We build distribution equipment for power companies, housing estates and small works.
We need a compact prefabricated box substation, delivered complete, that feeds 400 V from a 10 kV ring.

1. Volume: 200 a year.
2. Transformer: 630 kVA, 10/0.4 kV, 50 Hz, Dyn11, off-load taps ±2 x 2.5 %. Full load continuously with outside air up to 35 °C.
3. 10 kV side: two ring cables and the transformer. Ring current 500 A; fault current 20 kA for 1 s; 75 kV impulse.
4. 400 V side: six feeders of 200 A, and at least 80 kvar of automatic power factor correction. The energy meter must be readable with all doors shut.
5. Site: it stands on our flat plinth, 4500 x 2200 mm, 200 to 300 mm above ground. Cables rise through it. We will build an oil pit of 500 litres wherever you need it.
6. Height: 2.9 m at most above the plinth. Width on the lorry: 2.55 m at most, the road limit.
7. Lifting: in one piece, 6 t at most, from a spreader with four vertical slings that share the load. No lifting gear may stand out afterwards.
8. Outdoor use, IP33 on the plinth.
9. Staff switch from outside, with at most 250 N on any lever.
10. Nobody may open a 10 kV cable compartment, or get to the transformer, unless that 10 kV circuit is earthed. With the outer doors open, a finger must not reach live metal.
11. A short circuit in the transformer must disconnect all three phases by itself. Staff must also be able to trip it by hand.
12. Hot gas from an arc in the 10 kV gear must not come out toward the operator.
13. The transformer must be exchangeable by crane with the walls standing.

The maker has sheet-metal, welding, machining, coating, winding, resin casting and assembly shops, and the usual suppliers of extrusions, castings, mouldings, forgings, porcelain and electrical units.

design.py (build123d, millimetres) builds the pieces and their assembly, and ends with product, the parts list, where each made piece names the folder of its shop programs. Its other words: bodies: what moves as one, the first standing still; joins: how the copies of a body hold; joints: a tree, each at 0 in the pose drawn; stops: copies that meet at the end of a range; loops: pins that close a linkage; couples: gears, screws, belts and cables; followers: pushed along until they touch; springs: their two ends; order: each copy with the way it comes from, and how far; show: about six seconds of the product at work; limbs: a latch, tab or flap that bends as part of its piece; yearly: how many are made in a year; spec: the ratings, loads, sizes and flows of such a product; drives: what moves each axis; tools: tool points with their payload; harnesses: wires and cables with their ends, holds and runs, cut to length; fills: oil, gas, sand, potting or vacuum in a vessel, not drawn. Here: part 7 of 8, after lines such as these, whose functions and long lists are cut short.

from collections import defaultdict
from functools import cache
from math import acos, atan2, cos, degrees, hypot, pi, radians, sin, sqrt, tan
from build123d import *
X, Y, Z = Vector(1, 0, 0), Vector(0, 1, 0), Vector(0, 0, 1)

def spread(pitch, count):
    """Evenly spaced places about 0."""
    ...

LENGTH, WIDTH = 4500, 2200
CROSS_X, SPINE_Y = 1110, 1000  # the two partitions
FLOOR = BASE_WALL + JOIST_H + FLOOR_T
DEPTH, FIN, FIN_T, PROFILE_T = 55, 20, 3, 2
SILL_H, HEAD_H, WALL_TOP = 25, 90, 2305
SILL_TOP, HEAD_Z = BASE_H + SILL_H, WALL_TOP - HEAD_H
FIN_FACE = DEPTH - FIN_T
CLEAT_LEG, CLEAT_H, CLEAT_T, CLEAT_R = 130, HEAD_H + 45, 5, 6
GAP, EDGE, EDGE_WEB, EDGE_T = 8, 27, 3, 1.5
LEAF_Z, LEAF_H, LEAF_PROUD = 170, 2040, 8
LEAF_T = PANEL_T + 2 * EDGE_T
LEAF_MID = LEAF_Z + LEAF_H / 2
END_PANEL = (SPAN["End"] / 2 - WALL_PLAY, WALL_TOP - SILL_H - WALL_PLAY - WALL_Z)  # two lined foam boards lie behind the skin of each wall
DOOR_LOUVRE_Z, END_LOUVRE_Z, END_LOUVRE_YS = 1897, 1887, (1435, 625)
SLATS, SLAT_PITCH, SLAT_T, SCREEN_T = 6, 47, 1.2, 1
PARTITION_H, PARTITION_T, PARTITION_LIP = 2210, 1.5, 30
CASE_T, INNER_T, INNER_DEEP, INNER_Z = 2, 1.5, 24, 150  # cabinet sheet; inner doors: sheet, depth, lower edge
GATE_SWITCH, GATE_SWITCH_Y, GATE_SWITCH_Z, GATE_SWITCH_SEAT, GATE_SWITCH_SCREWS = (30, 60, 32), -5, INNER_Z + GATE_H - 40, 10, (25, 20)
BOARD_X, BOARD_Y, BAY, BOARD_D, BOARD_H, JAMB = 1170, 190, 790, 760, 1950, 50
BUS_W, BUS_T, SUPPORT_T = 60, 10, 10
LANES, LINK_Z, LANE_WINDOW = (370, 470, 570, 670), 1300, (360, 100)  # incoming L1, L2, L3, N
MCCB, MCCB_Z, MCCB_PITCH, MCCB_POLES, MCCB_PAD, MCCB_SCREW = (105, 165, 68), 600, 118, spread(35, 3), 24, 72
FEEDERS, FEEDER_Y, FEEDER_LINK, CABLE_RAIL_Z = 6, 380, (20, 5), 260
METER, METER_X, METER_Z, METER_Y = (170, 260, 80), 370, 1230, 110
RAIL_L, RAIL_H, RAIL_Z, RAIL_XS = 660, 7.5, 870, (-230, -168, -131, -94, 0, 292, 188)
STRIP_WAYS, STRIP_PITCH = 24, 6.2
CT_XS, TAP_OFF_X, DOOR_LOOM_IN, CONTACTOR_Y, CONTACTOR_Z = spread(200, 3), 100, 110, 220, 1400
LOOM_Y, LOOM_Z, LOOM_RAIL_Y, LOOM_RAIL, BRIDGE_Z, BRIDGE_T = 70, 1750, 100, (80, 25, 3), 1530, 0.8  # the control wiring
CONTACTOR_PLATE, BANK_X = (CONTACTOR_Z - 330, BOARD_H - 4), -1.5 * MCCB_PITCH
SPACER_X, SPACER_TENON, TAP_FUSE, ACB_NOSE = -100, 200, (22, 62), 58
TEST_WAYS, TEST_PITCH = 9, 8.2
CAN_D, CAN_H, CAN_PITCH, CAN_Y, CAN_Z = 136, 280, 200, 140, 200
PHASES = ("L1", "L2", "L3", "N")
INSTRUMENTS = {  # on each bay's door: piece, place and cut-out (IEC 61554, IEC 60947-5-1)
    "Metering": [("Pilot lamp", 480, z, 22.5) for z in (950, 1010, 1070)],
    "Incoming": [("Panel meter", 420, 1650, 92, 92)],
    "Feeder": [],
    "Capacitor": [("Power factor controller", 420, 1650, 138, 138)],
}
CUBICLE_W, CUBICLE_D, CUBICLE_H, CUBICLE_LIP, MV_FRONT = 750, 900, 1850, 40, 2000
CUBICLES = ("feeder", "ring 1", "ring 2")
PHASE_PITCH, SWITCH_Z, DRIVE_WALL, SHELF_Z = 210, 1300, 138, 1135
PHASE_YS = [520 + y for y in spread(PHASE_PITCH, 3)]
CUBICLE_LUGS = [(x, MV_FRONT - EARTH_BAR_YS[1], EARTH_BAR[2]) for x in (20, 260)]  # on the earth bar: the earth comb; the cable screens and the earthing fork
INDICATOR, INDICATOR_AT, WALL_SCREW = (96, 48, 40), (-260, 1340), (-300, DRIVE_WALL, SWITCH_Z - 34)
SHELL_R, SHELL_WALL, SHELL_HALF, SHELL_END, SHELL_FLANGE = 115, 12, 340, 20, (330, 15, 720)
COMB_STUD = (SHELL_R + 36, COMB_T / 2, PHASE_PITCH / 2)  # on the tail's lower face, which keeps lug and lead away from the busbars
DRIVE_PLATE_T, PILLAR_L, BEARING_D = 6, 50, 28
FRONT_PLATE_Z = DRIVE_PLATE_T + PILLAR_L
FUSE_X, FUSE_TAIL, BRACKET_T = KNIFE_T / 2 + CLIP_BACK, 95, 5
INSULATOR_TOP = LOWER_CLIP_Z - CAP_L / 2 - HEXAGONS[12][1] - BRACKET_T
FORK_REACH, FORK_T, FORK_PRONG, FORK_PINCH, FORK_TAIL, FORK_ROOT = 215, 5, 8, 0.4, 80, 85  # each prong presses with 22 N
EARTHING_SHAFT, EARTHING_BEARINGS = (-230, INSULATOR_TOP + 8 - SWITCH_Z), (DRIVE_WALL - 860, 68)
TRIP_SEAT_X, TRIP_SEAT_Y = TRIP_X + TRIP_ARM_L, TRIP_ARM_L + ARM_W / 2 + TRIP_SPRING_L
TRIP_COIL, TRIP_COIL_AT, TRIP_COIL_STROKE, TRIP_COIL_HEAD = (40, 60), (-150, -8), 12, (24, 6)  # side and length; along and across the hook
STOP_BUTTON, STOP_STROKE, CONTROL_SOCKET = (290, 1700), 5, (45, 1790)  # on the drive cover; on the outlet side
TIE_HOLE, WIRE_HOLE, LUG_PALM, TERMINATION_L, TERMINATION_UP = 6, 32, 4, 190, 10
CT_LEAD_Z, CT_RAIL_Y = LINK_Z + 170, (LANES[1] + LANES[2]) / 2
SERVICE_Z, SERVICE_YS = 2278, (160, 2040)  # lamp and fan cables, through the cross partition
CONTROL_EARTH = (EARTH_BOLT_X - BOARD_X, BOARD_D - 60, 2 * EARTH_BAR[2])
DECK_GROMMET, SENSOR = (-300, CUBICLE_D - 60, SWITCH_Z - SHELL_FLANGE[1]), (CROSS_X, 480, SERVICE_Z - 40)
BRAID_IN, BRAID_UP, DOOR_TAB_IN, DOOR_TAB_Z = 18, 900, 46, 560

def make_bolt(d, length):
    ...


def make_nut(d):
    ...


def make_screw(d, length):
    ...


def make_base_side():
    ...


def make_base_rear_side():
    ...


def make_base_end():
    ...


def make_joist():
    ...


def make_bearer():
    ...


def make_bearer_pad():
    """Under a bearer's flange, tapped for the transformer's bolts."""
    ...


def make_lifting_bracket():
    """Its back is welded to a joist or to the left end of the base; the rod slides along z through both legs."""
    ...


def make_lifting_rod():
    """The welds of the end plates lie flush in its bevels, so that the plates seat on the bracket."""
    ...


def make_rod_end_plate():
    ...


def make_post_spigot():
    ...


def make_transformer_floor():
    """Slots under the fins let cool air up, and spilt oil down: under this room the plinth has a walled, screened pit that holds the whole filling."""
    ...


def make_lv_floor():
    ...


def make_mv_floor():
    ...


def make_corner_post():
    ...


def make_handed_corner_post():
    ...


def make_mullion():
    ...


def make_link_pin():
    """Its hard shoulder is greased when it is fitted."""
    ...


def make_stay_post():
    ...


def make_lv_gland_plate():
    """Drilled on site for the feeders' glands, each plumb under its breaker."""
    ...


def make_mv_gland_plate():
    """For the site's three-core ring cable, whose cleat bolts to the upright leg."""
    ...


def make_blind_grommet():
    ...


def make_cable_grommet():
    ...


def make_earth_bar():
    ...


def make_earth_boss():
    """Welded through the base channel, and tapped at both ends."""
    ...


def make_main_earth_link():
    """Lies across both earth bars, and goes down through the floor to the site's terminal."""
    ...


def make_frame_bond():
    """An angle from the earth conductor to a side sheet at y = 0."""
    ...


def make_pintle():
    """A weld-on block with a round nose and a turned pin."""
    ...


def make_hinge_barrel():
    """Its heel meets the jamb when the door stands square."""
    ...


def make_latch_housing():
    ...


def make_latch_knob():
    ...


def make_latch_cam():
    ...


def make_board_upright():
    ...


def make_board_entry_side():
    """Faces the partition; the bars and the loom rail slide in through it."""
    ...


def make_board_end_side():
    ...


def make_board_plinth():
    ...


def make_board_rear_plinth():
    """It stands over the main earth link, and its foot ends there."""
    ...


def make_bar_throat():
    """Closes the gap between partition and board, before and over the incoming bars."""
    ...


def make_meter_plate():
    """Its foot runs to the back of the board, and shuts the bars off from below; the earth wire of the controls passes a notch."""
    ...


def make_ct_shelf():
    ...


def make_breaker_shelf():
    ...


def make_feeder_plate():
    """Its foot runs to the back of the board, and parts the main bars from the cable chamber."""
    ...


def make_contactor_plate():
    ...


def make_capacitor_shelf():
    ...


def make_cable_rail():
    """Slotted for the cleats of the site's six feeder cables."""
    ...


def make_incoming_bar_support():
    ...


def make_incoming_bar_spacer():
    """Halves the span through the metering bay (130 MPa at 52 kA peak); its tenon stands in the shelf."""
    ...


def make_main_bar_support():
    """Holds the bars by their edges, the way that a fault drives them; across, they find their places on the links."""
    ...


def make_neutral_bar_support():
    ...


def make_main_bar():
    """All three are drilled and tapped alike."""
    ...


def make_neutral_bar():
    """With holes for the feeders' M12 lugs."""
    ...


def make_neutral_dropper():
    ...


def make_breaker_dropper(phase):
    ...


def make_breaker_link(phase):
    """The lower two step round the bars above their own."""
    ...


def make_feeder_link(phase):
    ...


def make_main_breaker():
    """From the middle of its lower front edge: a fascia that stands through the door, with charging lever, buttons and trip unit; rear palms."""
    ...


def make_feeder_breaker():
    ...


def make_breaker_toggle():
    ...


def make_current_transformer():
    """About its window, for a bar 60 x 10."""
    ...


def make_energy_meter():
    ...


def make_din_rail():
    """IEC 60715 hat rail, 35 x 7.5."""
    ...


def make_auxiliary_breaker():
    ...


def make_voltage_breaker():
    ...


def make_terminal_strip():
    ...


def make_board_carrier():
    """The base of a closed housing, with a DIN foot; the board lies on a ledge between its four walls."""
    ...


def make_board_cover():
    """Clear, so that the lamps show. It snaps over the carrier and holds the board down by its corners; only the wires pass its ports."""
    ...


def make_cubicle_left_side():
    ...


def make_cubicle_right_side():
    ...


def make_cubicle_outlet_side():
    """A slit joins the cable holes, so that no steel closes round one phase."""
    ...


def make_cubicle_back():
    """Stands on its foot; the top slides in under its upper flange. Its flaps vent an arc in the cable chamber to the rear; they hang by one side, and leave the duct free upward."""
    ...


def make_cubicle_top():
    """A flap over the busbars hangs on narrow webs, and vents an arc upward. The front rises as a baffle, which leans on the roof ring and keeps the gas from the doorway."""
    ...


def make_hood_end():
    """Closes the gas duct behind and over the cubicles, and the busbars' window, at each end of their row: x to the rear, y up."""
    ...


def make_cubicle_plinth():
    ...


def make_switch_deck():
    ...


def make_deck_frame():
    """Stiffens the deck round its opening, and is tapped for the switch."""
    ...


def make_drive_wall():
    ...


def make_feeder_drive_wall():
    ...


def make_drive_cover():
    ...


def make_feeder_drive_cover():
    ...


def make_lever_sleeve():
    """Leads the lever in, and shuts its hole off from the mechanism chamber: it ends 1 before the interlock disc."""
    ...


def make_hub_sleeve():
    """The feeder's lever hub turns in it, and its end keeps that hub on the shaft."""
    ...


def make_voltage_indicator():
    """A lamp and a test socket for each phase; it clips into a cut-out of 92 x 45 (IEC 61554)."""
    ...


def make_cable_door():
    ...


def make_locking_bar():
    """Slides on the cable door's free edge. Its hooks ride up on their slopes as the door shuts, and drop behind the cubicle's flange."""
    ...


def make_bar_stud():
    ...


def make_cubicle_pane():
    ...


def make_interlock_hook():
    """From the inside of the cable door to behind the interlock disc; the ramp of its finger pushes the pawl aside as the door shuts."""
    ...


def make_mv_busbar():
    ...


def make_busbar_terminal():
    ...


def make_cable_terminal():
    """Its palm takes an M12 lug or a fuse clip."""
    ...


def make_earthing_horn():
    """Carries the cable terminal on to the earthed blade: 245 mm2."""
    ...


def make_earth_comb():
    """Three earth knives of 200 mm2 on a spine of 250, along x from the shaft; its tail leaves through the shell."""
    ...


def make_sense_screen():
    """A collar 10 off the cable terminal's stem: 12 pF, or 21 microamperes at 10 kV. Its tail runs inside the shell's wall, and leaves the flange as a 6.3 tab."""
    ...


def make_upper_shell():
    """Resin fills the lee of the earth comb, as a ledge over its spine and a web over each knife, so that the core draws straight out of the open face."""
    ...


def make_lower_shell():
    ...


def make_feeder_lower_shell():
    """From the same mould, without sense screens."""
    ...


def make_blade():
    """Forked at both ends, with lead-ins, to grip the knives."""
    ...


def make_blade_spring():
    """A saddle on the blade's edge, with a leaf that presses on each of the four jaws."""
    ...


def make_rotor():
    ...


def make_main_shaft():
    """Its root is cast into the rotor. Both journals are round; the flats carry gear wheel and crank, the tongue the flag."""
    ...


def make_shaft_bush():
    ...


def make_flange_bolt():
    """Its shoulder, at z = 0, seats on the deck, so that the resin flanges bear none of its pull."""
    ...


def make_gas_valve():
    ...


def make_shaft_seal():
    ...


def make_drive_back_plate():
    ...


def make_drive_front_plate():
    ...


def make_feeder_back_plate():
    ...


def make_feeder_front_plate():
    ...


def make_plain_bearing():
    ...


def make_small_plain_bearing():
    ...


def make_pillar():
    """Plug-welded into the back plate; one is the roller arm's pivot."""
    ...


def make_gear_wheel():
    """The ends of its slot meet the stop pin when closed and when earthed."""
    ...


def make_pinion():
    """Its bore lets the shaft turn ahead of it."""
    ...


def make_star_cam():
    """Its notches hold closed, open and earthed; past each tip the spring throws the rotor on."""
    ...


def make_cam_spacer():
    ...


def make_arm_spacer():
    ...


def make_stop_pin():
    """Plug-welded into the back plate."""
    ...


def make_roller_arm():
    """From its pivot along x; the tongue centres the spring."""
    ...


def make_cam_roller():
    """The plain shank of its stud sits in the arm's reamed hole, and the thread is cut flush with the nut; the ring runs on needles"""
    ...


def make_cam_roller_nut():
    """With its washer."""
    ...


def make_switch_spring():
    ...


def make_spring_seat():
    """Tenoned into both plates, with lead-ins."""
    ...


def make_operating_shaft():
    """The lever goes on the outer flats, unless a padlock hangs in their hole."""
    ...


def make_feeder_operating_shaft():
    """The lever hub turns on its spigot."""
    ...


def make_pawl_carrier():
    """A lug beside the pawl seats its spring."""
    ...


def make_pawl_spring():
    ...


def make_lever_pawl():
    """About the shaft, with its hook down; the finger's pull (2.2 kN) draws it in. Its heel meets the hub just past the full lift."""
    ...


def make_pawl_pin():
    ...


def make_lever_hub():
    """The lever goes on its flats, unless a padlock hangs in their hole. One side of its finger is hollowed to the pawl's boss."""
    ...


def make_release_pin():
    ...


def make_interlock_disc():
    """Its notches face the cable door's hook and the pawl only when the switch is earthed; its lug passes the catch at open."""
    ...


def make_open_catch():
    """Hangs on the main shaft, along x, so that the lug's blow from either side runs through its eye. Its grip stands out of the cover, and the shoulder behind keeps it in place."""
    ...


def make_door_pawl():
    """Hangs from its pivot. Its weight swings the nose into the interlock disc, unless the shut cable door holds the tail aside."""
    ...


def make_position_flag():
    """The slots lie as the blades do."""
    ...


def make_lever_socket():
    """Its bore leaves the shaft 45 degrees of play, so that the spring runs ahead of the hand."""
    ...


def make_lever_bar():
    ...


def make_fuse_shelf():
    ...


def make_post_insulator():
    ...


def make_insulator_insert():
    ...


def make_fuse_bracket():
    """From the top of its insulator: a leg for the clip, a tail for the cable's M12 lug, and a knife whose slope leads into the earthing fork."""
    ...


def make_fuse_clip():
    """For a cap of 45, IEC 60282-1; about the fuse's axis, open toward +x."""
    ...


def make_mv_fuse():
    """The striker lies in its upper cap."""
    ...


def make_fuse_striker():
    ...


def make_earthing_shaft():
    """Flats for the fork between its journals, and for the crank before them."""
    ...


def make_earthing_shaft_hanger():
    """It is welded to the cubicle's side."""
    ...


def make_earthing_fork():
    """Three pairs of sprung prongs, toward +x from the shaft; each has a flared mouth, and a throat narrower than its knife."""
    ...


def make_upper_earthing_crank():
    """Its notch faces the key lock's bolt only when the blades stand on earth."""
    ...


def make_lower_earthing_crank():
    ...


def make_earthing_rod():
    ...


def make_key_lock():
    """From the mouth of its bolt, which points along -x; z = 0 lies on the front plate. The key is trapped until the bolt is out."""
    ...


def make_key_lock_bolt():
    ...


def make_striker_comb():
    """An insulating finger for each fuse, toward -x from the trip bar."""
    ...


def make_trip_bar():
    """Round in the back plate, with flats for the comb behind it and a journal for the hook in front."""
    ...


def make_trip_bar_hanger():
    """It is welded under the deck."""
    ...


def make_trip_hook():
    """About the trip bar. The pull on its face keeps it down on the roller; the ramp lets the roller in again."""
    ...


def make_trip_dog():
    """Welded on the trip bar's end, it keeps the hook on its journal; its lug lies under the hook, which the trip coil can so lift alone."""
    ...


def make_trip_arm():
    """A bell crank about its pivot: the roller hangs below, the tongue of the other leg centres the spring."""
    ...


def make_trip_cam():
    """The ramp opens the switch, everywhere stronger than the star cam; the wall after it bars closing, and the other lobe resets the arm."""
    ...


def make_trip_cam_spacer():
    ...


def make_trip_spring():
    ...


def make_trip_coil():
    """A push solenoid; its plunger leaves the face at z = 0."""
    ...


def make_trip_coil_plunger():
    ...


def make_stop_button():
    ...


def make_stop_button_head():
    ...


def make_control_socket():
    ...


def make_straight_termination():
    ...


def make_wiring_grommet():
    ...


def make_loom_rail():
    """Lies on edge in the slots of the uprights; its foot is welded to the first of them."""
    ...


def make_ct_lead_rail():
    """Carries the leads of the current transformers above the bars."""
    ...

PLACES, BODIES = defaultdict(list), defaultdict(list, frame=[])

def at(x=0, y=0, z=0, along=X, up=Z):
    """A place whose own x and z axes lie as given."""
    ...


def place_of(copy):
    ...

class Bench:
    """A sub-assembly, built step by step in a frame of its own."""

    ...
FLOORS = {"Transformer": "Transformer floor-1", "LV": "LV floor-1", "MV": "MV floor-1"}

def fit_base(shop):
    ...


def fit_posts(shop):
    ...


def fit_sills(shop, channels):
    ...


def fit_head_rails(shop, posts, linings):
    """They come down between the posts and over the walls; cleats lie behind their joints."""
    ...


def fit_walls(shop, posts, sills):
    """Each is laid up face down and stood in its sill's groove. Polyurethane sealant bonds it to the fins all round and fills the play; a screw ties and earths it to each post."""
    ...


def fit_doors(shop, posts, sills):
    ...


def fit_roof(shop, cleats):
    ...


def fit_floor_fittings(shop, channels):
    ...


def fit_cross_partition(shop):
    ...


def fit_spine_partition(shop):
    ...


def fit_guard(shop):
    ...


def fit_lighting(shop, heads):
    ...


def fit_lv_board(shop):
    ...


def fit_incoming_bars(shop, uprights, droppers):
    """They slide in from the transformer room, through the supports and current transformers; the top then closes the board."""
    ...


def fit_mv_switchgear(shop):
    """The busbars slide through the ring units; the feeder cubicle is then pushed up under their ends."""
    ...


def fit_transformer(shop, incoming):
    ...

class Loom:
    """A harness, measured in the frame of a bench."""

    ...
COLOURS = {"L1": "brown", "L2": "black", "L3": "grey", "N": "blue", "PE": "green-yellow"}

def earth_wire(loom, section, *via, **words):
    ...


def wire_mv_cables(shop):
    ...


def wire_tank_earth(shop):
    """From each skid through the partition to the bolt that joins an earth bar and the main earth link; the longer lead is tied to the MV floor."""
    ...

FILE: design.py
def wire_cubicle_earth(cubicle, k):
    """From the earth comb through the deck and down the back to the earth bar: 150 mm2 bear a double earth fault (87% of 25 kA) for a second."""
    back, bolt, (x, y, z) = f"Cubicle back-{k}", CUBICLE_LUGS[0], DECK_GROMMET
    loom = Loom(f"Cubicle earth {k}", cubicle, after=back)
    comb = Bench("comb", cubicle.frame.inverse() * place_of(f"Earth comb-{k}"))
    earth_wire(loom, 150, loom.ring("comb", f"Earth comb-{k}", 12, comb.point(*COMB_STUD), Vector(comb.way(Y)), Y, mm2=150), loom.tie("deck", f"Switch deck-{k}", (x + 60, y - 230, z), Y, Z, 22),
               (x, y - 70, z + 110), (x, y, z), *(loom.tie(f"back {up}", back, (x, CUBICLE_D, up), -Z, -Y, 22) for up in (1060, 840, 620, 380)), (x + 30, bolt[1] + 20, 110),
               loom.ring("bar", "Earth bar-2", 12, bolt, Z, -X, mm2=150), dressed=True)  # lugs DIN 46235, 150-12


def wire_earthing_fork(cubicle, after):
    """A loop behind the fuse shelf; the transformer limits what can be fed back to 1 kA."""
    loom, fork = Loom("Earthing fork lead", cubicle, after=after), Bench("fork", cubicle.frame.inverse() * place_of("Earthing fork-1"))
    bolt = CUBICLE_LUGS[1]
    earth_wire(loom, 16, loom.ring("fork", "Earthing fork-1", 8, fork.point(0, PHASE_PITCH + FORK_TAIL - 15, FORK_T), Vector(fork.way(Z)), Vector(fork.way(-X))),
               (EARTHING_SHAFT[0] - 60, bolt[1], 420), (bolt[0] - 100, bolt[1] - 150, 150), loom.ring("bar", "Earth bar-2", 8, bolt, Z, -Y))


def wire_indicator(cubicle, k, wall, after):
    """From the tabs of the three sense screens along the deck; their current returns through the indicator to the drive wall's screw."""
    loom, (x, z) = Loom(f"Voltage indicator {k}", cubicle, after=after), INDICATOR_AT
    edge, deck = -SHELL_FLANGE[0] / 2, SWITCH_Z - SHELL_FLANGE[1]
    clips = [loom.stick(f"deck {n}", f"Switch deck-{k}", (edge - 45, PHASE_YS[1] - dy - 60, deck), -Y, Z, 4) for n, dy in enumerate(spread(PHASE_PITCH / 2, 5), 1)]
    for n, (phase, y, clip) in enumerate(zip(PHASES, PHASE_YS[::-1], clips[::2]), 1):
        loom.run(loom.end(phase, f"Sense screen-{3 * k - 3 + n}", "spade 6.3", (edge - 2, y, deck + SHELL_FLANGE[1] / 2), -X, Y), clip, dressed=True)
        loom.wire(f"ring {k} sense {phase}", f"0.75 mm2 {COLOURS[phase]} PTFE", 0.001, f"{phase}.1", f"indicator.{n}")
    loom.run(*clips, (x, DRIVE_WALL + 25, z), (x, DRIVE_WALL, z), loom.end("indicator", f"Voltage indicator-{k}", "screw", (x, INDICATOR[2] - CASE_T, z), Y, pitch=5))
    earth = Loom(f"Voltage indicator {k} earth", cubicle, after=after)
    earth_wire(earth, 1.5, earth.end("indicator", f"Voltage indicator-{k}", "screw", (x - 30, INDICATOR[2] - CASE_T, z), Y), earth.ring("wall", wall, 6, WALL_SCREW, -Y, Z))


def wire_shunt_trip(cubicle, side, socket):
    """The stop button lies in parallel with the gate switch, which comes in on pin 3."""
    loom, x, (y, z) = Loom("Shunt trip", cubicle, after=socket), CUBICLE_W / 2 - CASE_T, CONTROL_SOCKET
    coil = Bench("coil", cubicle.frame.inverse() * place_of("Trip coil-1"))
    ties = [loom.tie(f"side {up}", side, (x, y, up), -Z, -X, 7) for up in (z - 110, z - 240)]
    face = DRIVE_WALL - FRONT_PLATE_Z - DRIVE_PLATE_T
    clips = [loom.stick(f"plate {up}", "Feeder front plate-1", (TRIP_SEAT_X + 35, face, SWITCH_Z + up), -Z, -Y, 6) for up in (130, 10)]
    loom.run(loom.end("socket", socket, "ferrule", (x - 18, y, z), -X, Y, pitch=5), (x - 50, y, z - 20), (x - 8, y, z - 75), ties[0], dressed=True)
    loom.run(ties[0], loom.end("button", "Stop button-1", "ferrule", (STOP_BUTTON[0], 32, STOP_BUTTON[1] - 11), -Z, Y, pitch=7), cover="black spiral")
    loom.run(*ties, *clips, loom.end("coil", "Trip coil-1", "spade 4.8", coil.point(0, TRIP_COIL[0] / 2, -TRIP_COIL[1] / 2), -Y, Vector(coil.way(X)), pitch=9), dressed=True)
    loom.wire("trip L", "1.5 mm2 brown", 2, "socket.1", "button.1")
    loom.wire("trip N", "1.5 mm2 blue", 2, "socket.2", "coil.2")
    loom.wire("trip", "1.5 mm2 red", 2, "socket.3", "button.2", "coil.1")


CORNER_LEAVES = {"transformer left door": "Corner cleat-1", "LV right door": "Corner cleat-2"}  # their earth screws pass a cleat


def wire_leaf_earth(wall, name, x, hand, stile, other, folding):
    """A loop from the leaf to the head rail, or to the leaf that it folds on."""
    y, z = LEAF_T - LEAF_PROUD, LEAF_MID + BRAID_UP
    stud = (x - hand * (GAP / 2 + BRAID_IN), y, z) if folding else (x + hand * 90, DEPTH, HEAD_Z + 22)
    if not folding:
        cleat = CORNER_LEAVES.get(name)
        stud = Vector(stud) + CLEAT_T * Y * bool(cleat)
        wall.fasten("Tapping screw 4.8x13", [stud], Y, [cleat] if cleat else [], [other])
        other = cleat or other
    loom = Loom(f"{name} earth", wall)
    earth_wire(loom, 6, loom.ring("frame", other, 5, stud, Y, -Z), (x, y + 40, z - 130) if folding else (x + hand * 60, y + 50, z + 70),
               loom.ring("leaf", stile, 5, (x + hand * (GAP / 2 + BRAID_IN), y, z), Y, -Z if folding else Z))


def door_tab(loom, axis):
    """On the inner door that was hung last."""
    return loom.end("door", f"Loom bridge-{len(PLACES['Loom bridge'])}", "spade 6.3", (axis - DOOR_TAB_IN, INNER_T - INNER_DEEP + 9.4, DOOR_TAB_Z - 103), -Z)


def wire_cable_screens(cubicle, side, after):
    """The tails of the three terminations, down the outlet side to the earth bar; the screens are earthed at this end only."""
    x, z, bolt = CUBICLE_W / 2 - CASE_T, INSULATOR_TOP - 70, CUBICLE_LUGS[1]
    loom = Loom("Cable screens", cubicle, after=after)
    along = [loom.tie(f"side {y:g}", side, (x, y + 45, z), Y, -X, 14) for y in PHASE_YS]
    down = [loom.tie(f"down {up}", side, (x, bolt[1] + 20, up), -Z, -X, 14) for up in (440, 285, 130)]
    loom.run(*along, *down, loom.ring("bar", "Earth bar-2", 8, bolt, Z, X), dressed=True)
    for k, (y, tie) in enumerate(zip(PHASE_YS, along), 1):
        loom.run(loom.end(f"tail{k}", f"Straight termination-{k}", "lead", (FUSE_X + FUSE_TAIL + TERMINATION_L - 10, y, INSULATOR_TOP), -Z), tie, dressed=True)
        loom.wires.append(["PE", f"tail{k}.1", "bar.1", "16 mm2 green-yellow flex"])


def strip_end(loom, board, name, first, last, out):
    """At those ways of the terminal strip, from above or below."""
    x = (BAY + CASE_T) / 2 + (first + last - STRIP_WAYS - 1) / 2 * STRIP_PITCH
    mouth = loom.bench.frame.inverse() * board.frame * Pos(x, METER_Y - RAIL_H - 20, RAIL_Z + 30 * out.Z)
    return loom.end(name, "Terminal strip-1", "ferrule", mouth.position, out, pitch=STRIP_PITCH)

def wire_controls(board, uprights, meter_plate, contactor_plate, after):
    """Voltage and current circuits, with a loop to each door that carries instruments."""
    loom, middle, y = Loom("Controls", board, after=after), (BAY + CASE_T) / 2, METER_Y - RAIL_H - 20
    wrapped = dict(dressed=True, cover="black spiral")
    top = CT_LEAD_Z
    back = [loom.tie(f"side {k}", uprights[0], (CASE_T, lane - 60, top), -Y, X, d) for k, (lane, d) in enumerate(zip(LANES, (14, 12, 9, 4)))]
    for k, (phase, lane, tie) in enumerate(zip(PHASES, LANES, back)):
        edge = Vector(TAP_OFF_X, lane, LINK_Z + BUS_W / 2)
        tap = loom.ring(phase, "Incoming bar-4", 6, edge, Z, -X) if phase == "N" else loom.end(phase, f"Tap fuse-{k + 1}", "ferrule", edge + (-TAP_FUSE[0] / 2, 0, 40), -X, Y)
        loom.run(tap, (35, lane, top - 60), tie, dressed=True)
    for k, (x, lane, tie, tied) in enumerate(zip(CT_XS, LANES, back, ((), (290,), (490, 330))), 1):
        rail = [loom.hold(f"rail {x}", (x, CT_RAIL_Y + (6.5 if lane > CT_RAIL_Y else -6.5), top), -X, tie="CT lead rail-1") for x in tied]
        loom.run(loom.end(f"ct{k}", f"Current transformer-{k}", "ferrule", (middle + x, lane, LINK_Z + 63), Z, Y, pitch=16), (middle + x - 30, lane, top), *rail, (50, lane, top), tie, **wrapped)
    left = loom.tie("left", meter_plate, (70, METER_Y, METER_Z + 80), -Z, -Y, 14)
    above = [loom.tie(f"above {x}", meter_plate, (x, METER_Y, RAIL_Z + 125), X, -Y, d) for x, d in ((105, 17), (200, 17), (330, 21), (470, 21), (640, 21))]
    below = [loom.tie(f"below {x}", meter_plate, (x, METER_Y, RAIL_Z - 115), X, -Y, 8) for x in (215, 310)]
    right = loom.tie("right", meter_plate, (BAY - 50, METER_Y, METER_Z + 80), Z, -Y, 15)
    trunk = [loom.tie(f"trunk {k}", uprights[k], (k * BAY, LOOM_Y, LOOM_Z - 130), Z, -X, 14) for k in (1, 2, 4)]
    forks = [loom.hold(f"fork {x}", (x, METER_Y - 12, RAIL_Z + 125), X) for x in (140, 285)]
    above = [above[0], forks[0], above[1], forks[1], *above[2:]]
    loom.run(*back[::-1], (14, METER_Y - 10, top), (45, LOOM_Y - 10, top - 20), left, *above, right, trunk[0], **wrapped)
    loom.run(*below, **wrapped)
    for start, end, passes in ((trunk[0], trunk[1], [BAY]), (trunk[1], trunk[2], [2 * BAY, 3 * BAY])):
        way = []
        for x in passes:
            way += [(x, LOOM_Y, LOOM_Z), *(loom.hold(f"rod {x + dx}", (x + dx, LOOM_RAIL_Y - 7, LOOM_Z), X, tie="Loom rail-1") for dx in (150, 400, 650))]
        loom.run(start, (passes[0] - 50, LOOM_Y, LOOM_Z - 30), *way, end, **wrapped)
    for name, copy, x, upper, lower in (("volts", "Voltage breaker-1", RAIL_XS[0], 1, 0), ("lamps", "Auxiliary breaker-1", RAIL_XS[1], 2, 1), ("fans", "Auxiliary breaker-2", RAIL_XS[2], 2, 1),
                                        ("trip", "Auxiliary breaker-3", RAIL_XS[3], 3, 1)):
        loom.run(above[upper], loom.end(f"{name} in", copy, "ferrule", (middle + x, y, RAIL_Z + 44), Z, pitch=18), dressed=True)
        loom.run(loom.end(f"{name} out", copy, "ferrule", (middle + x, y, RAIL_Z - 44), -Z, pitch=18), below[lower], dressed=True)
    loom.run(below[1], strip_end(loom, board, "strip in", 1, 12, -Z), dressed=True)
    loom.run(forks[1], strip_end(loom, board, "strip", 1, 5, Z), dressed=True)
    loom.run(forks[1], loom.end("meter", "Energy meter-1", "ferrule", (METER_X, y - 15, METER_Z - METER[1] / 2), -Z, pitch=8), dressed=True)
    x = middle + RAIL_XS[-2]
    loom.run(above[-1], loom.end("test", "Test block-1", "ferrule", (x, y, RAIL_Z + 36), Z, pitch=TEST_PITCH), dressed=True)
    under = loom.tie("under", meter_plate, (x + 35, METER_Y, RAIL_Z - 135), -X, -Y, 15)
    loom.run(above[-1], *((x + 72, y + 10, RAIL_Z + dz) for dz in (90, -110)), under, loom.end("test in", "Test block-1", "ferrule", (x, y, RAIL_Z - 36), -Z, pitch=TEST_PITCH), dressed=True)
    loom.run(above[0], (45, y + 10, RAIL_Z + 60), (45, y + 10, RAIL_Z - 80), below[0], **wrapped)
    inside = INNER_T - INNER_DEEP - 1
    for n, (k, bay, tie) in enumerate(zip((1, 2, 4), ("Metering", "Incoming", "Capacitor"), [right, *trunk[1:]]), 1):
        x, bridge = k * BAY - DOOR_LOOM_IN, f"Loom bridge-{len(CUBICLES) + n}"
        clip = loom.hold(bay, (x, inside + (10.5, 15, 13)[n - 1], BRIDGE_Z), Z, tie=bridge)
        loom.run(tie, (x + 50, 20, BRIDGE_Z - (100 if tie == right else 200)), clip, cover="black spiral")
        loom.run(clip, *((x + 35, inside + 10, BRIDGE_Z + dz) for dz in (70, 160)), loom.end(f"tab{n}", bridge, "spade 6.3", (x, inside + 10.4, BRIDGE_Z + 103), Z), dressed=True)
    for name, copy, bay, k in (("panel", "Panel meter-1", "Incoming", 1), ("pfc", "Power factor controller-1", "Capacitor", 3)):
        _, x, z, size, _ = INSTRUMENTS[bay][0]
        loom.run(bay, loom.end(name, copy, "ferrule", (k * BAY + x + size / 2, 15, z), X, Z, pitch=7), **wrapped)
    high, low = [loom.stick(f"door {z}", "Metering door-1", (530, inside, z), -Z, Y, 7) for z in (1450, 1180)]
    loom.run("Metering", *((x, inside + 8, BRIDGE_Z + 80) for x in (670, 540)), high, low, **wrapped)
    for k, (_, x, z, _) in enumerate(INSTRUMENTS["Metering"], 1):
        loom.run(low, loom.end(f"pilot{k}", f"Pilot lamp-{k}", "ferrule", (x + 11, 4, z), X, Y, pitch=7), dressed=True)
    coils = [loom.tie(f"coil tie {k}", contactor_plate, (3 * BAY + middle + x + 110, CONTACTOR_Y, CONTACTOR_Z + 25), -X, -Y, 7) for k, x in enumerate(spread(CAN_PITCH, 3), 1)]
    down = loom.tie("down", uprights[4], (4 * BAY, LOOM_Y + 60, LOOM_Z - 130), -Z, -X, 8)
    loom.run(trunk[2], (4 * BAY - 8, LOOM_Y + 30, LOOM_Z - 75), down, *coils[::-1], **wrapped)
    for k, (x, tie) in enumerate(zip(spread(CAN_PITCH, 3), coils), 1):
        loom.run(tie, loom.end(f"coil{k}", f"Capacitor contactor-{k}", "ferrule", (3 * BAY + middle + x + 37.5, CONTACTOR_Y - 35, CONTACTOR_Z - 50), X, Y, pitch=10), dressed=True)
        loom.wire(f"step {k}", "1.5 mm2 red", 0.2, f"pfc.{5 + k}", f"coil{k}.1")

    for k, phase in enumerate(PHASES[:3], 1):
        loom.wire(phase, f"2.5 mm2 {COLOURS[phase]}", 2, f"{phase}.1", f"volts in.{k}", ("lamps in.1", "fans in.1", "trip in.1")[k - 1])
        fused = f"{phase} fused", f"1.5 mm2 {COLOURS[phase]}", 0.7
        loom.wire(*fused, f"volts out.{k}", f"strip in.{k}", f"pilot{k}.1")
        loom.wire(*fused, f"strip.{k}", f"meter.{3 * k - 1}", f"panel.{k}", *([f"pfc.{k - 1}"] if k > 1 else []))
        first, second, third = range(3 * k - 2, 3 * k + 1)
        loop = [(1, f"ct{k}.1", f"test in.{first}"), (1, f"test.{first}", f"meter.{first}"), (2, f"meter.{third}", f"test in.{second}"), (2, f"test.{second}", f"panel.{2 * k + 3}"),
                *([(3, "panel.6", "pfc.4")] if k == 1 else [])]
        for n, *pair in loop:
            loom.wire(f"{phase} current {n}", "2.5 mm2 white", 5, *pair)
        for pair in (("pfc.5" if k == 1 else f"panel.{2 * k + 4}", f"test.{third}"), (f"test in.{third}", f"ct{k}.2")):
            loom.wire("current return", "2.5 mm2 white", 5, *pair)
    loom.wire("PE>current return", "2.5 mm2 green-yellow", 0, "earth.1", "test in.3")
    for pair in (("test.3", "test in.6"), ("test.6", "test in.9")):
        loom.wire("current return", "2.5 mm2 white", 0, *pair)
    loom.wire("N", "2.5 mm2 blue", 2, "N.1", "lamps in.2", "fans in.2", "trip in.2", "strip in.4")
    loom.wire("N", "1.5 mm2 blue", 0.7, "pilot1.2", "pilot2.2", "pilot3.2", "strip.4", "meter.10", "panel.4", "pfc.3", "coil3.2", "coil2.2", "coil1.2")
    down = [loom.tie(f"earth {z}", uprights[0], (CASE_T, CONTROL_EARTH[1] + 25, z), -Z, X, 8) for z in range(1350, 200, -220)]
    loom.run(back[-1], *down, loom.ring("earth", "Main earth link-1", 6, CONTROL_EARTH, Z, -X), dressed=True)
    for way in (5, 12):
        loom.wire("PE", "2.5 mm2 green-yellow", 0, "earth.1", f"strip in.{way}")
    loom.wire("PE", "2.5 mm2 green-yellow", 0, "strip.5", "tab1.1", "tab2.1", "tab3.1")
    for circuit, way in (("lamps", 6), ("fans", 8), ("trip", 10)):
        loom.wire(f"{circuit} L", "1.5 mm2 brown", 1, f"{circuit} out.1", f"strip in.{way}")
        loom.wire(f"{circuit} N", "1.5 mm2 blue", 1, f"{circuit} out.2", f"strip in.{way + 1}")


def wire_fan_controller(board, after):
    """Line and neutral from the terminal strip, and the switched line back to it; and the links from the strip's supply ways, 6 to 12, to its outgoing ways, 13 to 23."""
    loom, middle = Loom("Fan controller", board, after=after), (BAY + CASE_T) / 2
    tie = loom.tie("plate", "Meter plate-1", (middle + 100, METER_Y, RAIL_Z + 85), X, -Y, 7)
    fork = loom.hold("fork", (middle + 5, METER_Y - 50, RAIL_Z + 100), X)
    for name, *ways in (("supply", 6, 12), ("loads", 13, 23)):
        loom.run(strip_end(loom, board, name, *ways, Z), fork, dressed=True)
    loom.run(fork, tie, loom.socket("mains", "Fan controller board-1", "J1"), dressed=True)
    loom.wire("fans L", "1.5 mm2 brown", 0.8, "supply.3", "mains.2")
    loom.wire("fans N", "1.5 mm2 blue", 0.1, "supply.4", "mains.3")
    loom.wire("fans on", "1.5 mm2 black", 0.8, "mains.1", "loads.7")
    for net, core, source, *ways in (("lamps L", "L1", 6, 13, 16), ("lamps N", "N", 7, 14, 17), ("fans N", "N", 9, 20), ("trip L", "L1", 10, 22), ("trip N", "N", 11, 23), ("PE", "PE", 12, 15, 18)):
        for way in ways:
            loom.wire(net, f"1.5 mm2 {COLOURS[core]}", 0 if net == "PE" else 1, f"supply.{source - 5}", f"loads.{way - 12}")


def wire_capacitors(board, upright, sheet, after):
    """The feeder clears a short in the supply wires, and the step breakers limit their load. Its three-way distribution lugs are left undrawn"""
    middle, y, rated = 3.5 * BAY + CASE_T / 2, CONTACTOR_Y - RAIL_H - 22, dict(amps=63, mm2=35)
    supply = Loom("Capacitor supply", board, after=after)
    x, side = middle + BANK_X, 3 * BAY + CASE_T
    supply.end("feeder", "Feeder breaker-7", "screw", (x, FEEDER_Y - MCCB_PAD - 7, MCCB_Z - MCCB[1] / 2), -Z, pitch=MCCB_POLES[2], amps=250, mm2=120)
    ties = [supply.tie(f"side {z}", upright, (side, deep, z), Z, X, 31) for deep, z in ((235, 640), (150, 1050), (150, 1450))]
    ties += [supply.tie(f"top {k}", sheet, (middle + dx - 70, CONTACTOR_Y, CONTACTOR_Z + 290), X, -Y, d) for k, (dx, d) in enumerate(zip(spread(CAN_PITCH, 3), (31, 26, 18)))]
    supply.run("feeder", (x - 60, FEEDER_Y - 60, MCCB_Z - 230), (side + 25, 240, MCCB_Z - 130), *ties, dressed=True, cover="ties")
    for k, (dx, tie) in enumerate(zip(spread(CAN_PITCH, 3), ties[3:]), 1):
        x = middle + dx
        supply.run(tie, supply.end(f"step{k}", f"Step breaker-{k}", "ferrule", (x, y, CONTACTOR_Z + 164), Z, pitch=18, **rated), dressed=True)
        link, lead = Loom(f"Contactor link {k}", board, after=after), Loom(f"Capacitor lead {k}", board, after=after)
        link.run(link.end("from", f"Step breaker-{k}", "ferrule", (x, y, CONTACTOR_Z + 76), -Z, pitch=18, **rated),
                 link.end("to", f"Capacitor contactor-{k}", "ferrule", (x, y, CONTACTOR_Z - 27.5), Z, pitch=18, **rated), dressed=True)
        lead.run(lead.end("from", f"Capacitor contactor-{k}", "ferrule", (x, y, CONTACTOR_Z - 152.5), -Z, pitch=18, **rated),
                 lead.tie("plate", sheet, (x, CONTACTOR_Y, CONTACTOR_Z - 280), -Z, -Y, 18),
                 lead.end("to", f"Capacitor-{k}", "ferrule", (x, CAN_Y, CAN_Z + CAN_H + 35), Z, pitch=18, **rated), dressed=True, cover="ties")
        for pole, phase in enumerate(PHASES[:3], 1):
            size = f"25 mm2 {COLOURS[phase]} flex", 46
            supply.wire(f"{phase} bank", *size, f"feeder.{pole}", f"step{k}.{pole}")
            link.wire(f"{phase} step {k}", *size, f"from.{pole}", f"to.{pole}")
            lead.wire(f"{phase} capacitor {k}", *size, f"from.{pole}", f"to.{pole}")


def wire_services(shop, heads, after):
    """Lamps, each switched by its room's door, the fans and their sensor, the gate switch and the feeder's trip."""
    loom = Loom("Services", shop, after=after)
    x, y, z = BOARD_X + (BAY + CASE_T) / 2, BOARD_Y + METER_Y, FLOOR + RAIL_Z
    strip_end(loom, shop.on(at(BOARD_X, BOARD_Y, FLOOR)), "strip", 13, STRIP_WAYS, -Z)
    drops = [loom.tie(f"drop {dx}", "Meter plate-1", (x + dx, y, z - 115), -Z, -Y, d) for dx, d in ((37, 21), (227, 6))]
    low = [loom.tie(f"plate {dx}", "Meter plate-1", (x - dx, y, z - 170), -X, -Y, 21) for dx in (70, 190, 310)]
    y = BOARD_Y + LOOM_Y
    side = [loom.tie(f"side {dz}", "Board entry side-1", (BOARD_X + CASE_T, y - (5 if dz <= 0 else 35), z + dz), Z, X, 21) for dz in (-90, 0, 140, *range(280, 741, 115))]
    fork = loom.tie("fork", "LV partition-1", (CROSS_X, y + 40, SERVICE_Z - 90), Z, X, 21)
    loom.run("strip", drops[0], *low, *side, (BOARD_X + 55, y - 15, FLOOR + LOOM_Z - 50), (BOARD_X, y, FLOOR + LOOM_Z), fork, cover="ties")
    loom.run(loom.socket("controller", "Fan controller board-1", "J2"), drops[1], *(loom.tie(f"plate {-dx}", "Meter plate-1", (x + dx, BOARD_Y + METER_Y, z - 190), -X, -Y, 6) for dx in (150, 40)), low[0])
    loom.run(fork, loom.tie("by sensor", "LV partition-1", Vector(SENSOR) - 95 * Y, Y, X, 6), loom.end("sensor", "Room sensor-1", "screw", Vector(SENSOR) + (13, -15, 0), -Y, Z, pitch=5))
    loom.cable("2x0.5 screened cable", 5.6, "controller", "sensor", ["NTC", "1", "1", "white", 0.01], ["GND", "2", "2", "brown", 0.01])

    def along_rail(name, head, face, up, xs, d=7):
        return [loom.stick(f"{name} {x}", head, (x, face, SERVICE_Z), X, up, d) for x in xs]

    front, rear = SERVICE_YS
    parting = loom.hold("split", (CROSS_X - 25, front, SERVICE_Z), -X)
    loom.run(fork, (CROSS_X + 55, front + 20, SERVICE_Z - 30), (CROSS_X + 10, front, SERVICE_Z), parting, cover="ties")
    first = along_rail("front", heads["front"][0], DEPTH, Y, (1000, 880, 760, 640), 14)
    loom.run(parting, *first)
    near, far = [[loom.tie(f"across {y}", f"{room} partition-1", (CROSS_X - PARTITION_T, y, SERVICE_Z), Y, -X, 13) for y in range(*ys)]
                 for room, *ys in (("LV", front + 110, SPINE_Y - 100, 124), ("MV", SPINE_Y + 200, rear - 100, 140))]
    ways = {
        "Transformer": [first[-1]],
        "LV": [fork, (CROSS_X + 80, front - 50, SERVICE_Z), *along_rail("front", heads["front"][1], DEPTH, Y, range(1350, 2401, 150))],
        "MV": [parting, (CROSS_X - 55, front + 30, SERVICE_Z), *near, (CROSS_X - PARTITION_LIP - 10, SPINE_Y, SERVICE_Z), *far, (CROSS_X - 40, rear - 25, SERVICE_Z), (CROSS_X, rear, SERVICE_Z),
               *along_rail("rear", heads["rear"][1], WIDTH - DEPTH, -Y, range(1350, 1801, 150), 13), *along_rail("rear", "Flat cleat-2", WIDTH - DEPTH - CLEAT_T, -Y, (1920, 1980)),
               *along_rail("rear", heads["rear"][0], WIDTH - DEPTH, -Y, range(2115, 3061, 135))],
    }
    for k, room in enumerate(FLOORS, 1):
        lamp, switch = place_of(f"Room lamp-{k}").position, place_of(f"Door switch-{k}").position
        toward, inlet = X if switch.X > lamp.X else -X, X if room == "Transformer" else -X
        inward = -Y if room == "MV" else Y
        loom.run(*ways[room], loom.end(f"lamp{k}", f"Room lamp-{k}", "screw", lamp + inlet * 120 + inward * 18 + 10 * Z, inlet, Z, pitch=5))
        loom.cable("3x1.5 cable", 7.1, "strip", f"lamp{k}", *([net, str(3 * (k > 2) + pin), str(pin), COLOURS[core], 0.1] for pin, (net, core) in enumerate((("lamps L", "L1"), ("lamps N", "N"), ("PE", "PE")), 1)))
        drop = Loom(f"{room} door switch", shop, after=after)
        clips = [drop.stick(f"clip {dx}", f"{room} head rail-1", lamp + toward * dx - 25 * Z, X, inward, 7) for dx in range(240, round(abs(switch.X - lamp.X)) - 80, 125)]
        drop.run(drop.end("lamp", f"Room lamp-{k}", "screw", lamp + toward * 120 + inward * 18 - 18 * Z, toward, Z, pitch=5), *clips,
                 drop.end("switch", f"Door switch-{k}", "screw", switch - toward * 15 + inward * 18 + 28 * Z, -toward, Z, pitch=5))
        drop.cable("2x1.5 cable", 6.6, "lamp", "switch", ["lamps L", "1", "1", "brown", 0.1], [f"{room} lamp on", "2", "2", "black", 0.1])

    def along_wall(harness, ys, d=7):
        return [harness.stick(f"wall {y}", f"{'Near' if y < WIDTH - DEPTH - END_PANEL[0] else 'Far'} louvre wall lining-1", (FIN_FACE, y, HEAD_Z - 60), Y, X, d) for y in ys]

    def motor(harness, k, aside):
        return harness.end(f"fan{k}", f"Fan case-{k}", "screw", (FIN_FACE + SCREEN_T + 96, END_LOUVRE_YS[k - 1] + aside, END_LOUVRE_Z + 46), Z, Y, pitch=5)

    loom.run(first[-1], *((x, DEPTH + 20, WALL_TOP) for x in (560, 280)), *along_rail("front", heads["front"][0], DEPTH, Y, (220,), 13), *along_wall(loom, (260,), 13), *along_wall(loom, (380, 500)), motor(loom, 2, -10))
    loom.run("wall 260", loom.end("gate", "Gate switch-1", "screw", place_of("Gate switch-1").position + GATE_SWITCH[1] * Y, Y, Z, pitch=5))
    loom.run("rear 1800", loom.end("feeder", "Control socket-1", "M12 power 3", place_of("Control socket-1").position - 12 * X, -X, Y))
    loom.cable("2x1 cable", 5.7, "strip", "gate", ["trip L", "10", "1", "brown", 2], ["trip", "12", "2", "black", 2])
    loom.cable("3x1 cable", 6, "strip", "feeder", ["trip L", "10", "1", "brown", 2], ["trip N", "11", "2", "blue", 2], ["trip", "12", "3", "black", 2])
    link = Loom("Fan link", shop, after=after)
    link.run(motor(link, 2, 10), (FIN_FACE + 95, END_LOUVRE_YS[1] + 10, HEAD_Z - 160), *along_wall(link, range(740, 1341, 120)), motor(link, 1, -10))
    cores = list(enumerate((("fans on", "L1"), ("fans N", "N"), ("PE", "PE")), 1))
    loom.cable("3x1.5 cable", 7.1, "strip", "fan2", *([net, str(6 + pin % 3), str(pin), COLOURS[core], 0.8] for pin, (net, core) in cores))
    link.cable("3x1.5 cable", 7.1, "fan2", "fan1", *([net, str(pin), str(pin), COLOURS[core], 0.4] for pin, (net, core) in cores))


SHOP = Bench("substation")
CHANNELS = fit_base(SHOP)
POSTS = fit_posts(SHOP)
fit_floor_fittings(SHOP, CHANNELS)
fit_mv_switchgear(SHOP)
UPRIGHTS, DROPPERS = fit_lv_board(SHOP)
fit_cross_partition(SHOP)
fit_spine_partition(SHOP)
fit_transformer(SHOP, fit_incoming_bars(SHOP, UPRIGHTS, DROPPERS))
wire_mv_cables(SHOP)
wire_tank_earth(SHOP)
SILLS = fit_sills(SHOP, CHANNELS)
fit_guard(SHOP)
HEADS, CLEATS = fit_head_rails(SHOP, POSTS, fit_walls(SHOP, POSTS, SILLS))
fit_doors(SHOP, POSTS, SILLS)
fit_lighting(SHOP, HEADS)
fit_roof(SHOP, CLEATS)


def copies(piece, shape):
    return [place * shape for place in PLACES[piece]]


if __name__ == "__main__":
    assembly = Compound(children=[
        *copies("Base side", make_base_side()),  # Base side
        *copies("Joist", make_joist()),  # Joist
        *copies("Base rear side", make_base_rear_side()),  # Base rear side
        *copies("Bearer", make_bearer()),  # Bearer
        *copies("Bearer pad", make_bearer_pad()),  # Bearer pad
        *copies("Base end", make_base_end()),  # Base end
        *copies("Lifting bracket", make_lifting_bracket()),  # Lifting bracket
        *copies("Lifting rod", make_lifting_rod()),  # Lifting rod
        *copies("Rod end plate", make_rod_end_plate()),  # Rod end plate
        *copies("Transformer floor", make_transformer_floor()),  # Transformer floor
        *copies("LV floor", make_lv_floor()),  # LV floor
        *copies("MV floor", make_mv_floor()),  # MV floor
        *copies("Post spigot", make_post_spigot()),  # Post spigot
        *copies("Stay post", make_stay_post()),  # Stay post
        *copies("Corner post", make_corner_post()),  # Corner post
        *copies("Handed corner post", make_handed_corner_post()),  # Handed corner post
        *copies("Mullion", make_mullion()),  # Mullion
        *copies("Screw M6x12", make_screw(6, 12)),  # Screw M6x12
        *copies("Tapping screw 5.5x13", make_screw(5.5, 13)),  # Tapping screw 5.5x13
        *copies("LV gland plate", make_lv_gland_plate()),  # LV gland plate
        *copies("MV gland plate", make_mv_gland_plate()),  # MV gland plate
        *copies("Blind grommet", make_blind_grommet()),  # Blind grommet
        *copies("Earth bar", make_earth_bar()),  # Earth bar
        *copies("Main earth link", make_main_earth_link()),  # Main earth link
        *copies("Bolt M6x10", make_bolt(6, 10)),  # Bolt M6x10
        *copies("Earth boss", make_earth_boss()),  # Earth boss
        *copies("Cubicle left side", make_cubicle_left_side()),  # Cubicle left side
        *copies("Cubicle right side", make_cubicle_right_side()),  # Cubicle right side
        *copies("Cubicle plinth", make_cubicle_plinth()),  # Cubicle plinth
        *copies("Cable door", make_cable_door()),  # Cable door
        *copies("Locking bar", make_locking_bar()),  # Locking bar
        *copies("Bar stud", make_bar_stud()),  # Bar stud
        *copies("Hood end", make_hood_end()),  # Hood end
        *copies("Lever sleeve", make_lever_sleeve()),  # Lever sleeve
        *copies("Hub sleeve", make_hub_sleeve()),  # Hub sleeve
        *copies("Release pin", make_release_pin()),  # Release pin
        *copies("Pintle", make_pintle()),  # Pintle
        *copies("Hinge barrel", make_hinge_barrel()),  # Hinge barrel
        *copies("Interlock hook", make_interlock_hook()),  # Interlock hook
        *copies("Latch housing", make_latch_housing()),  # Latch housing
        *copies("Latch knob", make_latch_knob()),  # Latch knob
        *copies("Latch cam", make_latch_cam()),  # Latch cam
        *copies("Cubicle pane", make_cubicle_pane()),  # Cubicle pane
        *copies("Switch deck", make_switch_deck()),  # Switch deck
        *copies("Deck frame", make_deck_frame()),  # Deck frame
        *copies("Cable terminal", make_cable_terminal()),  # Cable terminal
        *copies("Earthing horn", make_earthing_horn()),  # Earthing horn
        *copies("Lower shell", make_lower_shell()),  # Lower shell
        *copies("Feeder lower shell", make_feeder_lower_shell()),  # Feeder lower shell
        *copies("Sense screen", make_sense_screen()),  # Sense screen
        *copies("Blade", make_blade()),  # Blade
        *copies("Blade spring", make_blade_spring()),  # Blade spring
        *copies("Main shaft", make_main_shaft()),  # Main shaft
        *copies("Rotor", make_rotor()),  # Rotor
        *copies("Shaft bush", make_shaft_bush()),  # Shaft bush
        *copies("Shaft seal", make_shaft_seal()),  # Shaft seal
        *copies("Busbar terminal", make_busbar_terminal()),  # Busbar terminal
        *copies("Earth comb", make_earth_comb()),  # Earth comb
        *copies("Upper shell", make_upper_shell()),  # Upper shell
        *copies("Gas valve", make_gas_valve()),  # Gas valve
        *copies("Flange bolt", make_flange_bolt()),  # Flange bolt
        *copies("Wiring grommet", make_wiring_grommet()),  # Wiring grommet
        *copies("Drive wall", make_drive_wall()),  # Drive wall
        *copies("Drive back plate", make_drive_back_plate()),  # Drive back plate
        *copies("Pillar", make_pillar()),  # Pillar
        *copies("Plain bearing", make_plain_bearing()),  # Plain bearing
        *copies("Small plain bearing", make_small_plain_bearing()),  # Small plain bearing
        *copies("Stop pin", make_stop_pin()),  # Stop pin
        *copies("Gear wheel", make_gear_wheel()),  # Gear wheel
        *copies("Star cam", make_star_cam()),  # Star cam
        *copies("Pinion", make_pinion()),  # Pinion
        *copies("Operating shaft", make_operating_shaft()),  # Operating shaft
        *copies("Feeder operating shaft", make_feeder_operating_shaft()),  # Feeder operating shaft
        *copies("Pawl carrier", make_pawl_carrier()),  # Pawl carrier
        *copies("Lever hub", make_lever_hub()),  # Lever hub
        *copies("Lever pawl", make_lever_pawl()),  # Lever pawl
        *copies("Pawl spring", make_pawl_spring()),  # Pawl spring
        *copies("Pawl pin", make_pawl_pin()),  # Pawl pin
        *copies("Roller arm", make_roller_arm()),  # Roller arm
        *copies("Cam roller", make_cam_roller()),  # Cam roller
        *copies("Cam roller nut", make_cam_roller_nut()),  # Cam roller nut
        *copies("Arm spacer", make_arm_spacer()),  # Arm spacer
        *copies("Switch spring", make_switch_spring()),  # Switch spring
        *copies("Spring seat", make_spring_seat()),  # Spring seat
        *copies("Cam spacer", make_cam_spacer()),  # Cam spacer
        *copies("Drive front plate", make_drive_front_plate()),  # Drive front plate
        *copies("Interlock disc", make_interlock_disc()),  # Interlock disc
        *copies("Open catch", make_open_catch()),  # Open catch
        *copies("Position flag", make_position_flag()),  # Position flag
        *copies("Screw M5x12", make_screw(5, 12)),  # Screw M5x12
        *copies("Door pawl", make_door_pawl()),  # Door pawl
        *copies("Link pin", make_link_pin()),  # Link pin
        *copies("Cubicle back", make_cubicle_back()),  # Cubicle back
        *copies("Tapping screw 4.8x13", make_screw(4.8, 13)),  # Tapping screw 4.8x13
        *copies("MV busbar", make_mv_busbar()),  # MV busbar
        *copies("Cubicle outlet side", make_cubicle_outlet_side()),  # Cubicle outlet side
        *copies("Fuse shelf", make_fuse_shelf()),  # Fuse shelf
        *copies("Feeder drive wall", make_feeder_drive_wall()),  # Feeder drive wall
        *copies("Feeder back plate", make_feeder_back_plate()),  # Feeder back plate
        *copies("Trip arm", make_trip_arm()),  # Trip arm
        *copies("Trip spring", make_trip_spring()),  # Trip spring
        *copies("Trip bar hanger", make_trip_bar_hanger()),  # Trip bar hanger
        *copies("Trip bar", make_trip_bar()),  # Trip bar
        *copies("Trip hook", make_trip_hook()),  # Trip hook
        *copies("Trip dog", make_trip_dog()),  # Trip dog
        *copies("Striker comb", make_striker_comb()),  # Striker comb
        *copies("Bolt M8x20", make_bolt(8, 20)),  # Bolt M8x20
        *copies("Trip cam spacer", make_trip_cam_spacer()),  # Trip cam spacer
        *copies("Trip cam", make_trip_cam()),  # Trip cam
        *copies("Feeder front plate", make_feeder_front_plate()),  # Feeder front plate
        *copies("Trip coil", make_trip_coil()),  # Trip coil
        *copies("Trip coil plunger", make_trip_coil_plunger()),  # Trip coil plunger
        *copies("Upper earthing crank", make_upper_earthing_crank()),  # Upper earthing crank
        *copies("Key lock", make_key_lock()),  # Key lock
        *copies("Key lock bolt", make_key_lock_bolt()),  # Key lock bolt
        *copies("Earthing shaft", make_earthing_shaft()),  # Earthing shaft
        *copies("Earthing fork", make_earthing_fork()),  # Earthing fork
        *copies("Earthing shaft hanger", make_earthing_shaft_hanger()),  # Earthing shaft hanger
        *copies("Lower earthing crank", make_lower_earthing_crank()),  # Lower earthing crank
        *copies("Earthing rod", make_earthing_rod()),  # Earthing rod
        *copies("Insulator insert", make_insulator_insert()),  # Insulator insert
        *copies("Post insulator", make_post_insulator()),  # Post insulator
        *copies("Bolt M12x25", make_bolt(12, 25)),  # Bolt M12x25
        *copies("Bolt M12x40", make_bolt(12, 40)),  # Bolt M12x40
        *copies("Fuse bracket", make_fuse_bracket()),  # Fuse bracket
        *copies("Straight termination", make_straight_termination()),  # Straight termination
        *copies("Nut M12", make_nut(12)),  # Nut M12
        *copies("Fuse clip", make_fuse_clip()),  # Fuse clip
        *copies("MV fuse", make_mv_fuse()),  # MV fuse
        *copies("Fuse striker", make_fuse_striker()),  # Fuse striker
        *copies("Cable grommet", make_cable_grommet()),  # Cable grommet
        *copies("Cubicle top", make_cubicle_top()),  # Cubicle top
        *copies("Drive cover", make_drive_cover()),  # Drive cover
        *copies("Voltage indicator", make_voltage_indicator()),  # Voltage indicator
        *copies("Frame bond", make_frame_bond()),  # Frame bond
        *copies("Feeder drive cover", make_feeder_drive_cover()),  # Feeder drive cover
        *copies("Stop button", make_stop_button()),  # Stop button
        *copies("Stop button head", make_stop_button_head()),  # Stop button head
        *copies("Control socket", make_control_socket()),  # Control socket
        *copies("Lever socket", make_lever_socket()),  # Lever socket
        *copies("Lever bar", make_lever_bar()),  # Lever bar
        *copies("Board entry side", make_board_entry_side()),  # Board entry side
        *copies("Board upright", make_board_upright()),  # Board upright
        *copies("Board end side", make_board_end_side()),  # Board end side
        *copies("Board plinth", make_board_plinth()),  # Board plinth
        *copies("Board rear plinth", make_board_rear_plinth()),  # Board rear plinth
        *copies("Bar throat", make_bar_throat()),  # Bar throat
        *copies("Capacitor shelf", make_capacitor_shelf()),  # Capacitor shelf
        *copies("Cable rail", make_cable_rail()),  # Cable rail
        *copies("Feeder plate", make_feeder_plate()),  # Feeder plate
        *copies("Breaker shelf", make_breaker_shelf()),  # Breaker shelf
        *copies("Meter plate", make_meter_plate()),  # Meter plate
        *copies("Contactor plate", make_contactor_plate()),  # Contactor plate
        *copies("CT shelf", make_ct_shelf()),  # CT shelf
        *copies("Loom rail", make_loom_rail()),  # Loom rail
        *copies("Incoming bar support", make_incoming_bar_support()),  # Incoming bar support
        *copies("Tapping screw 4.8x19", make_screw(4.8, 19)),  # Tapping screw 4.8x19
        *copies("Main bar support", make_main_bar_support()),  # Main bar support
        *copies("Neutral bar support", make_neutral_bar_support()),  # Neutral bar support
        *copies("Main bar", make_main_bar()),  # Main bar
        *copies("Neutral bar", make_neutral_bar()),  # Neutral bar
        *copies("Feeder breaker", make_feeder_breaker()),  # Feeder breaker
        *copies("Breaker toggle", make_breaker_toggle()),  # Breaker toggle
        *copies("Feeder link L1", make_feeder_link(0)),  # Feeder link L1
        *copies("Feeder link L2", make_feeder_link(1)),  # Feeder link L2
        *copies("Feeder link L3", make_feeder_link(2)),  # Feeder link L3
        *copies("Main breaker", make_main_breaker()),  # Main breaker

        *copies("Breaker link L1", make_breaker_link(0)),  # Breaker link L1
        *copies("Bolt M16x40", make_bolt(16, 40)),  # Bolt M16x40
        *copies("Nut M16", make_nut(16)),  # Nut M16
        *copies("Breaker dropper L1", make_breaker_dropper(0)),  # Breaker dropper L1
        *copies("Breaker link L2", make_breaker_link(1)),  # Breaker link L2
        *copies("Breaker dropper L2", make_breaker_dropper(1)),  # Breaker dropper L2
        *copies("Breaker link L3", make_breaker_link(2)),  # Breaker link L3
        *copies("Breaker dropper L3", make_breaker_dropper(2)),  # Breaker dropper L3
        *copies("Neutral dropper", make_neutral_dropper()),  # Neutral dropper
        *copies("Current transformer", make_current_transformer()),  # Current transformer
        *copies("Incoming bar spacer", make_incoming_bar_spacer()),  # Incoming bar spacer
        *copies("CT lead rail", make_ct_lead_rail()),  # CT lead rail
        *copies("Energy meter", make_energy_meter()),  # Energy meter
        *copies("DIN rail", make_din_rail()),  # DIN rail
        *copies("Voltage breaker", make_voltage_breaker()),  # Voltage breaker
        *copies("Auxiliary breaker", make_auxiliary_breaker()),  # Auxiliary breaker
        *copies("Terminal strip", make_terminal_strip()),  # Terminal strip
        *copies("Board carrier", make_board_carrier()),  # Board carrier
        *copies("Board cover", make_board_cover()),  # Board cover
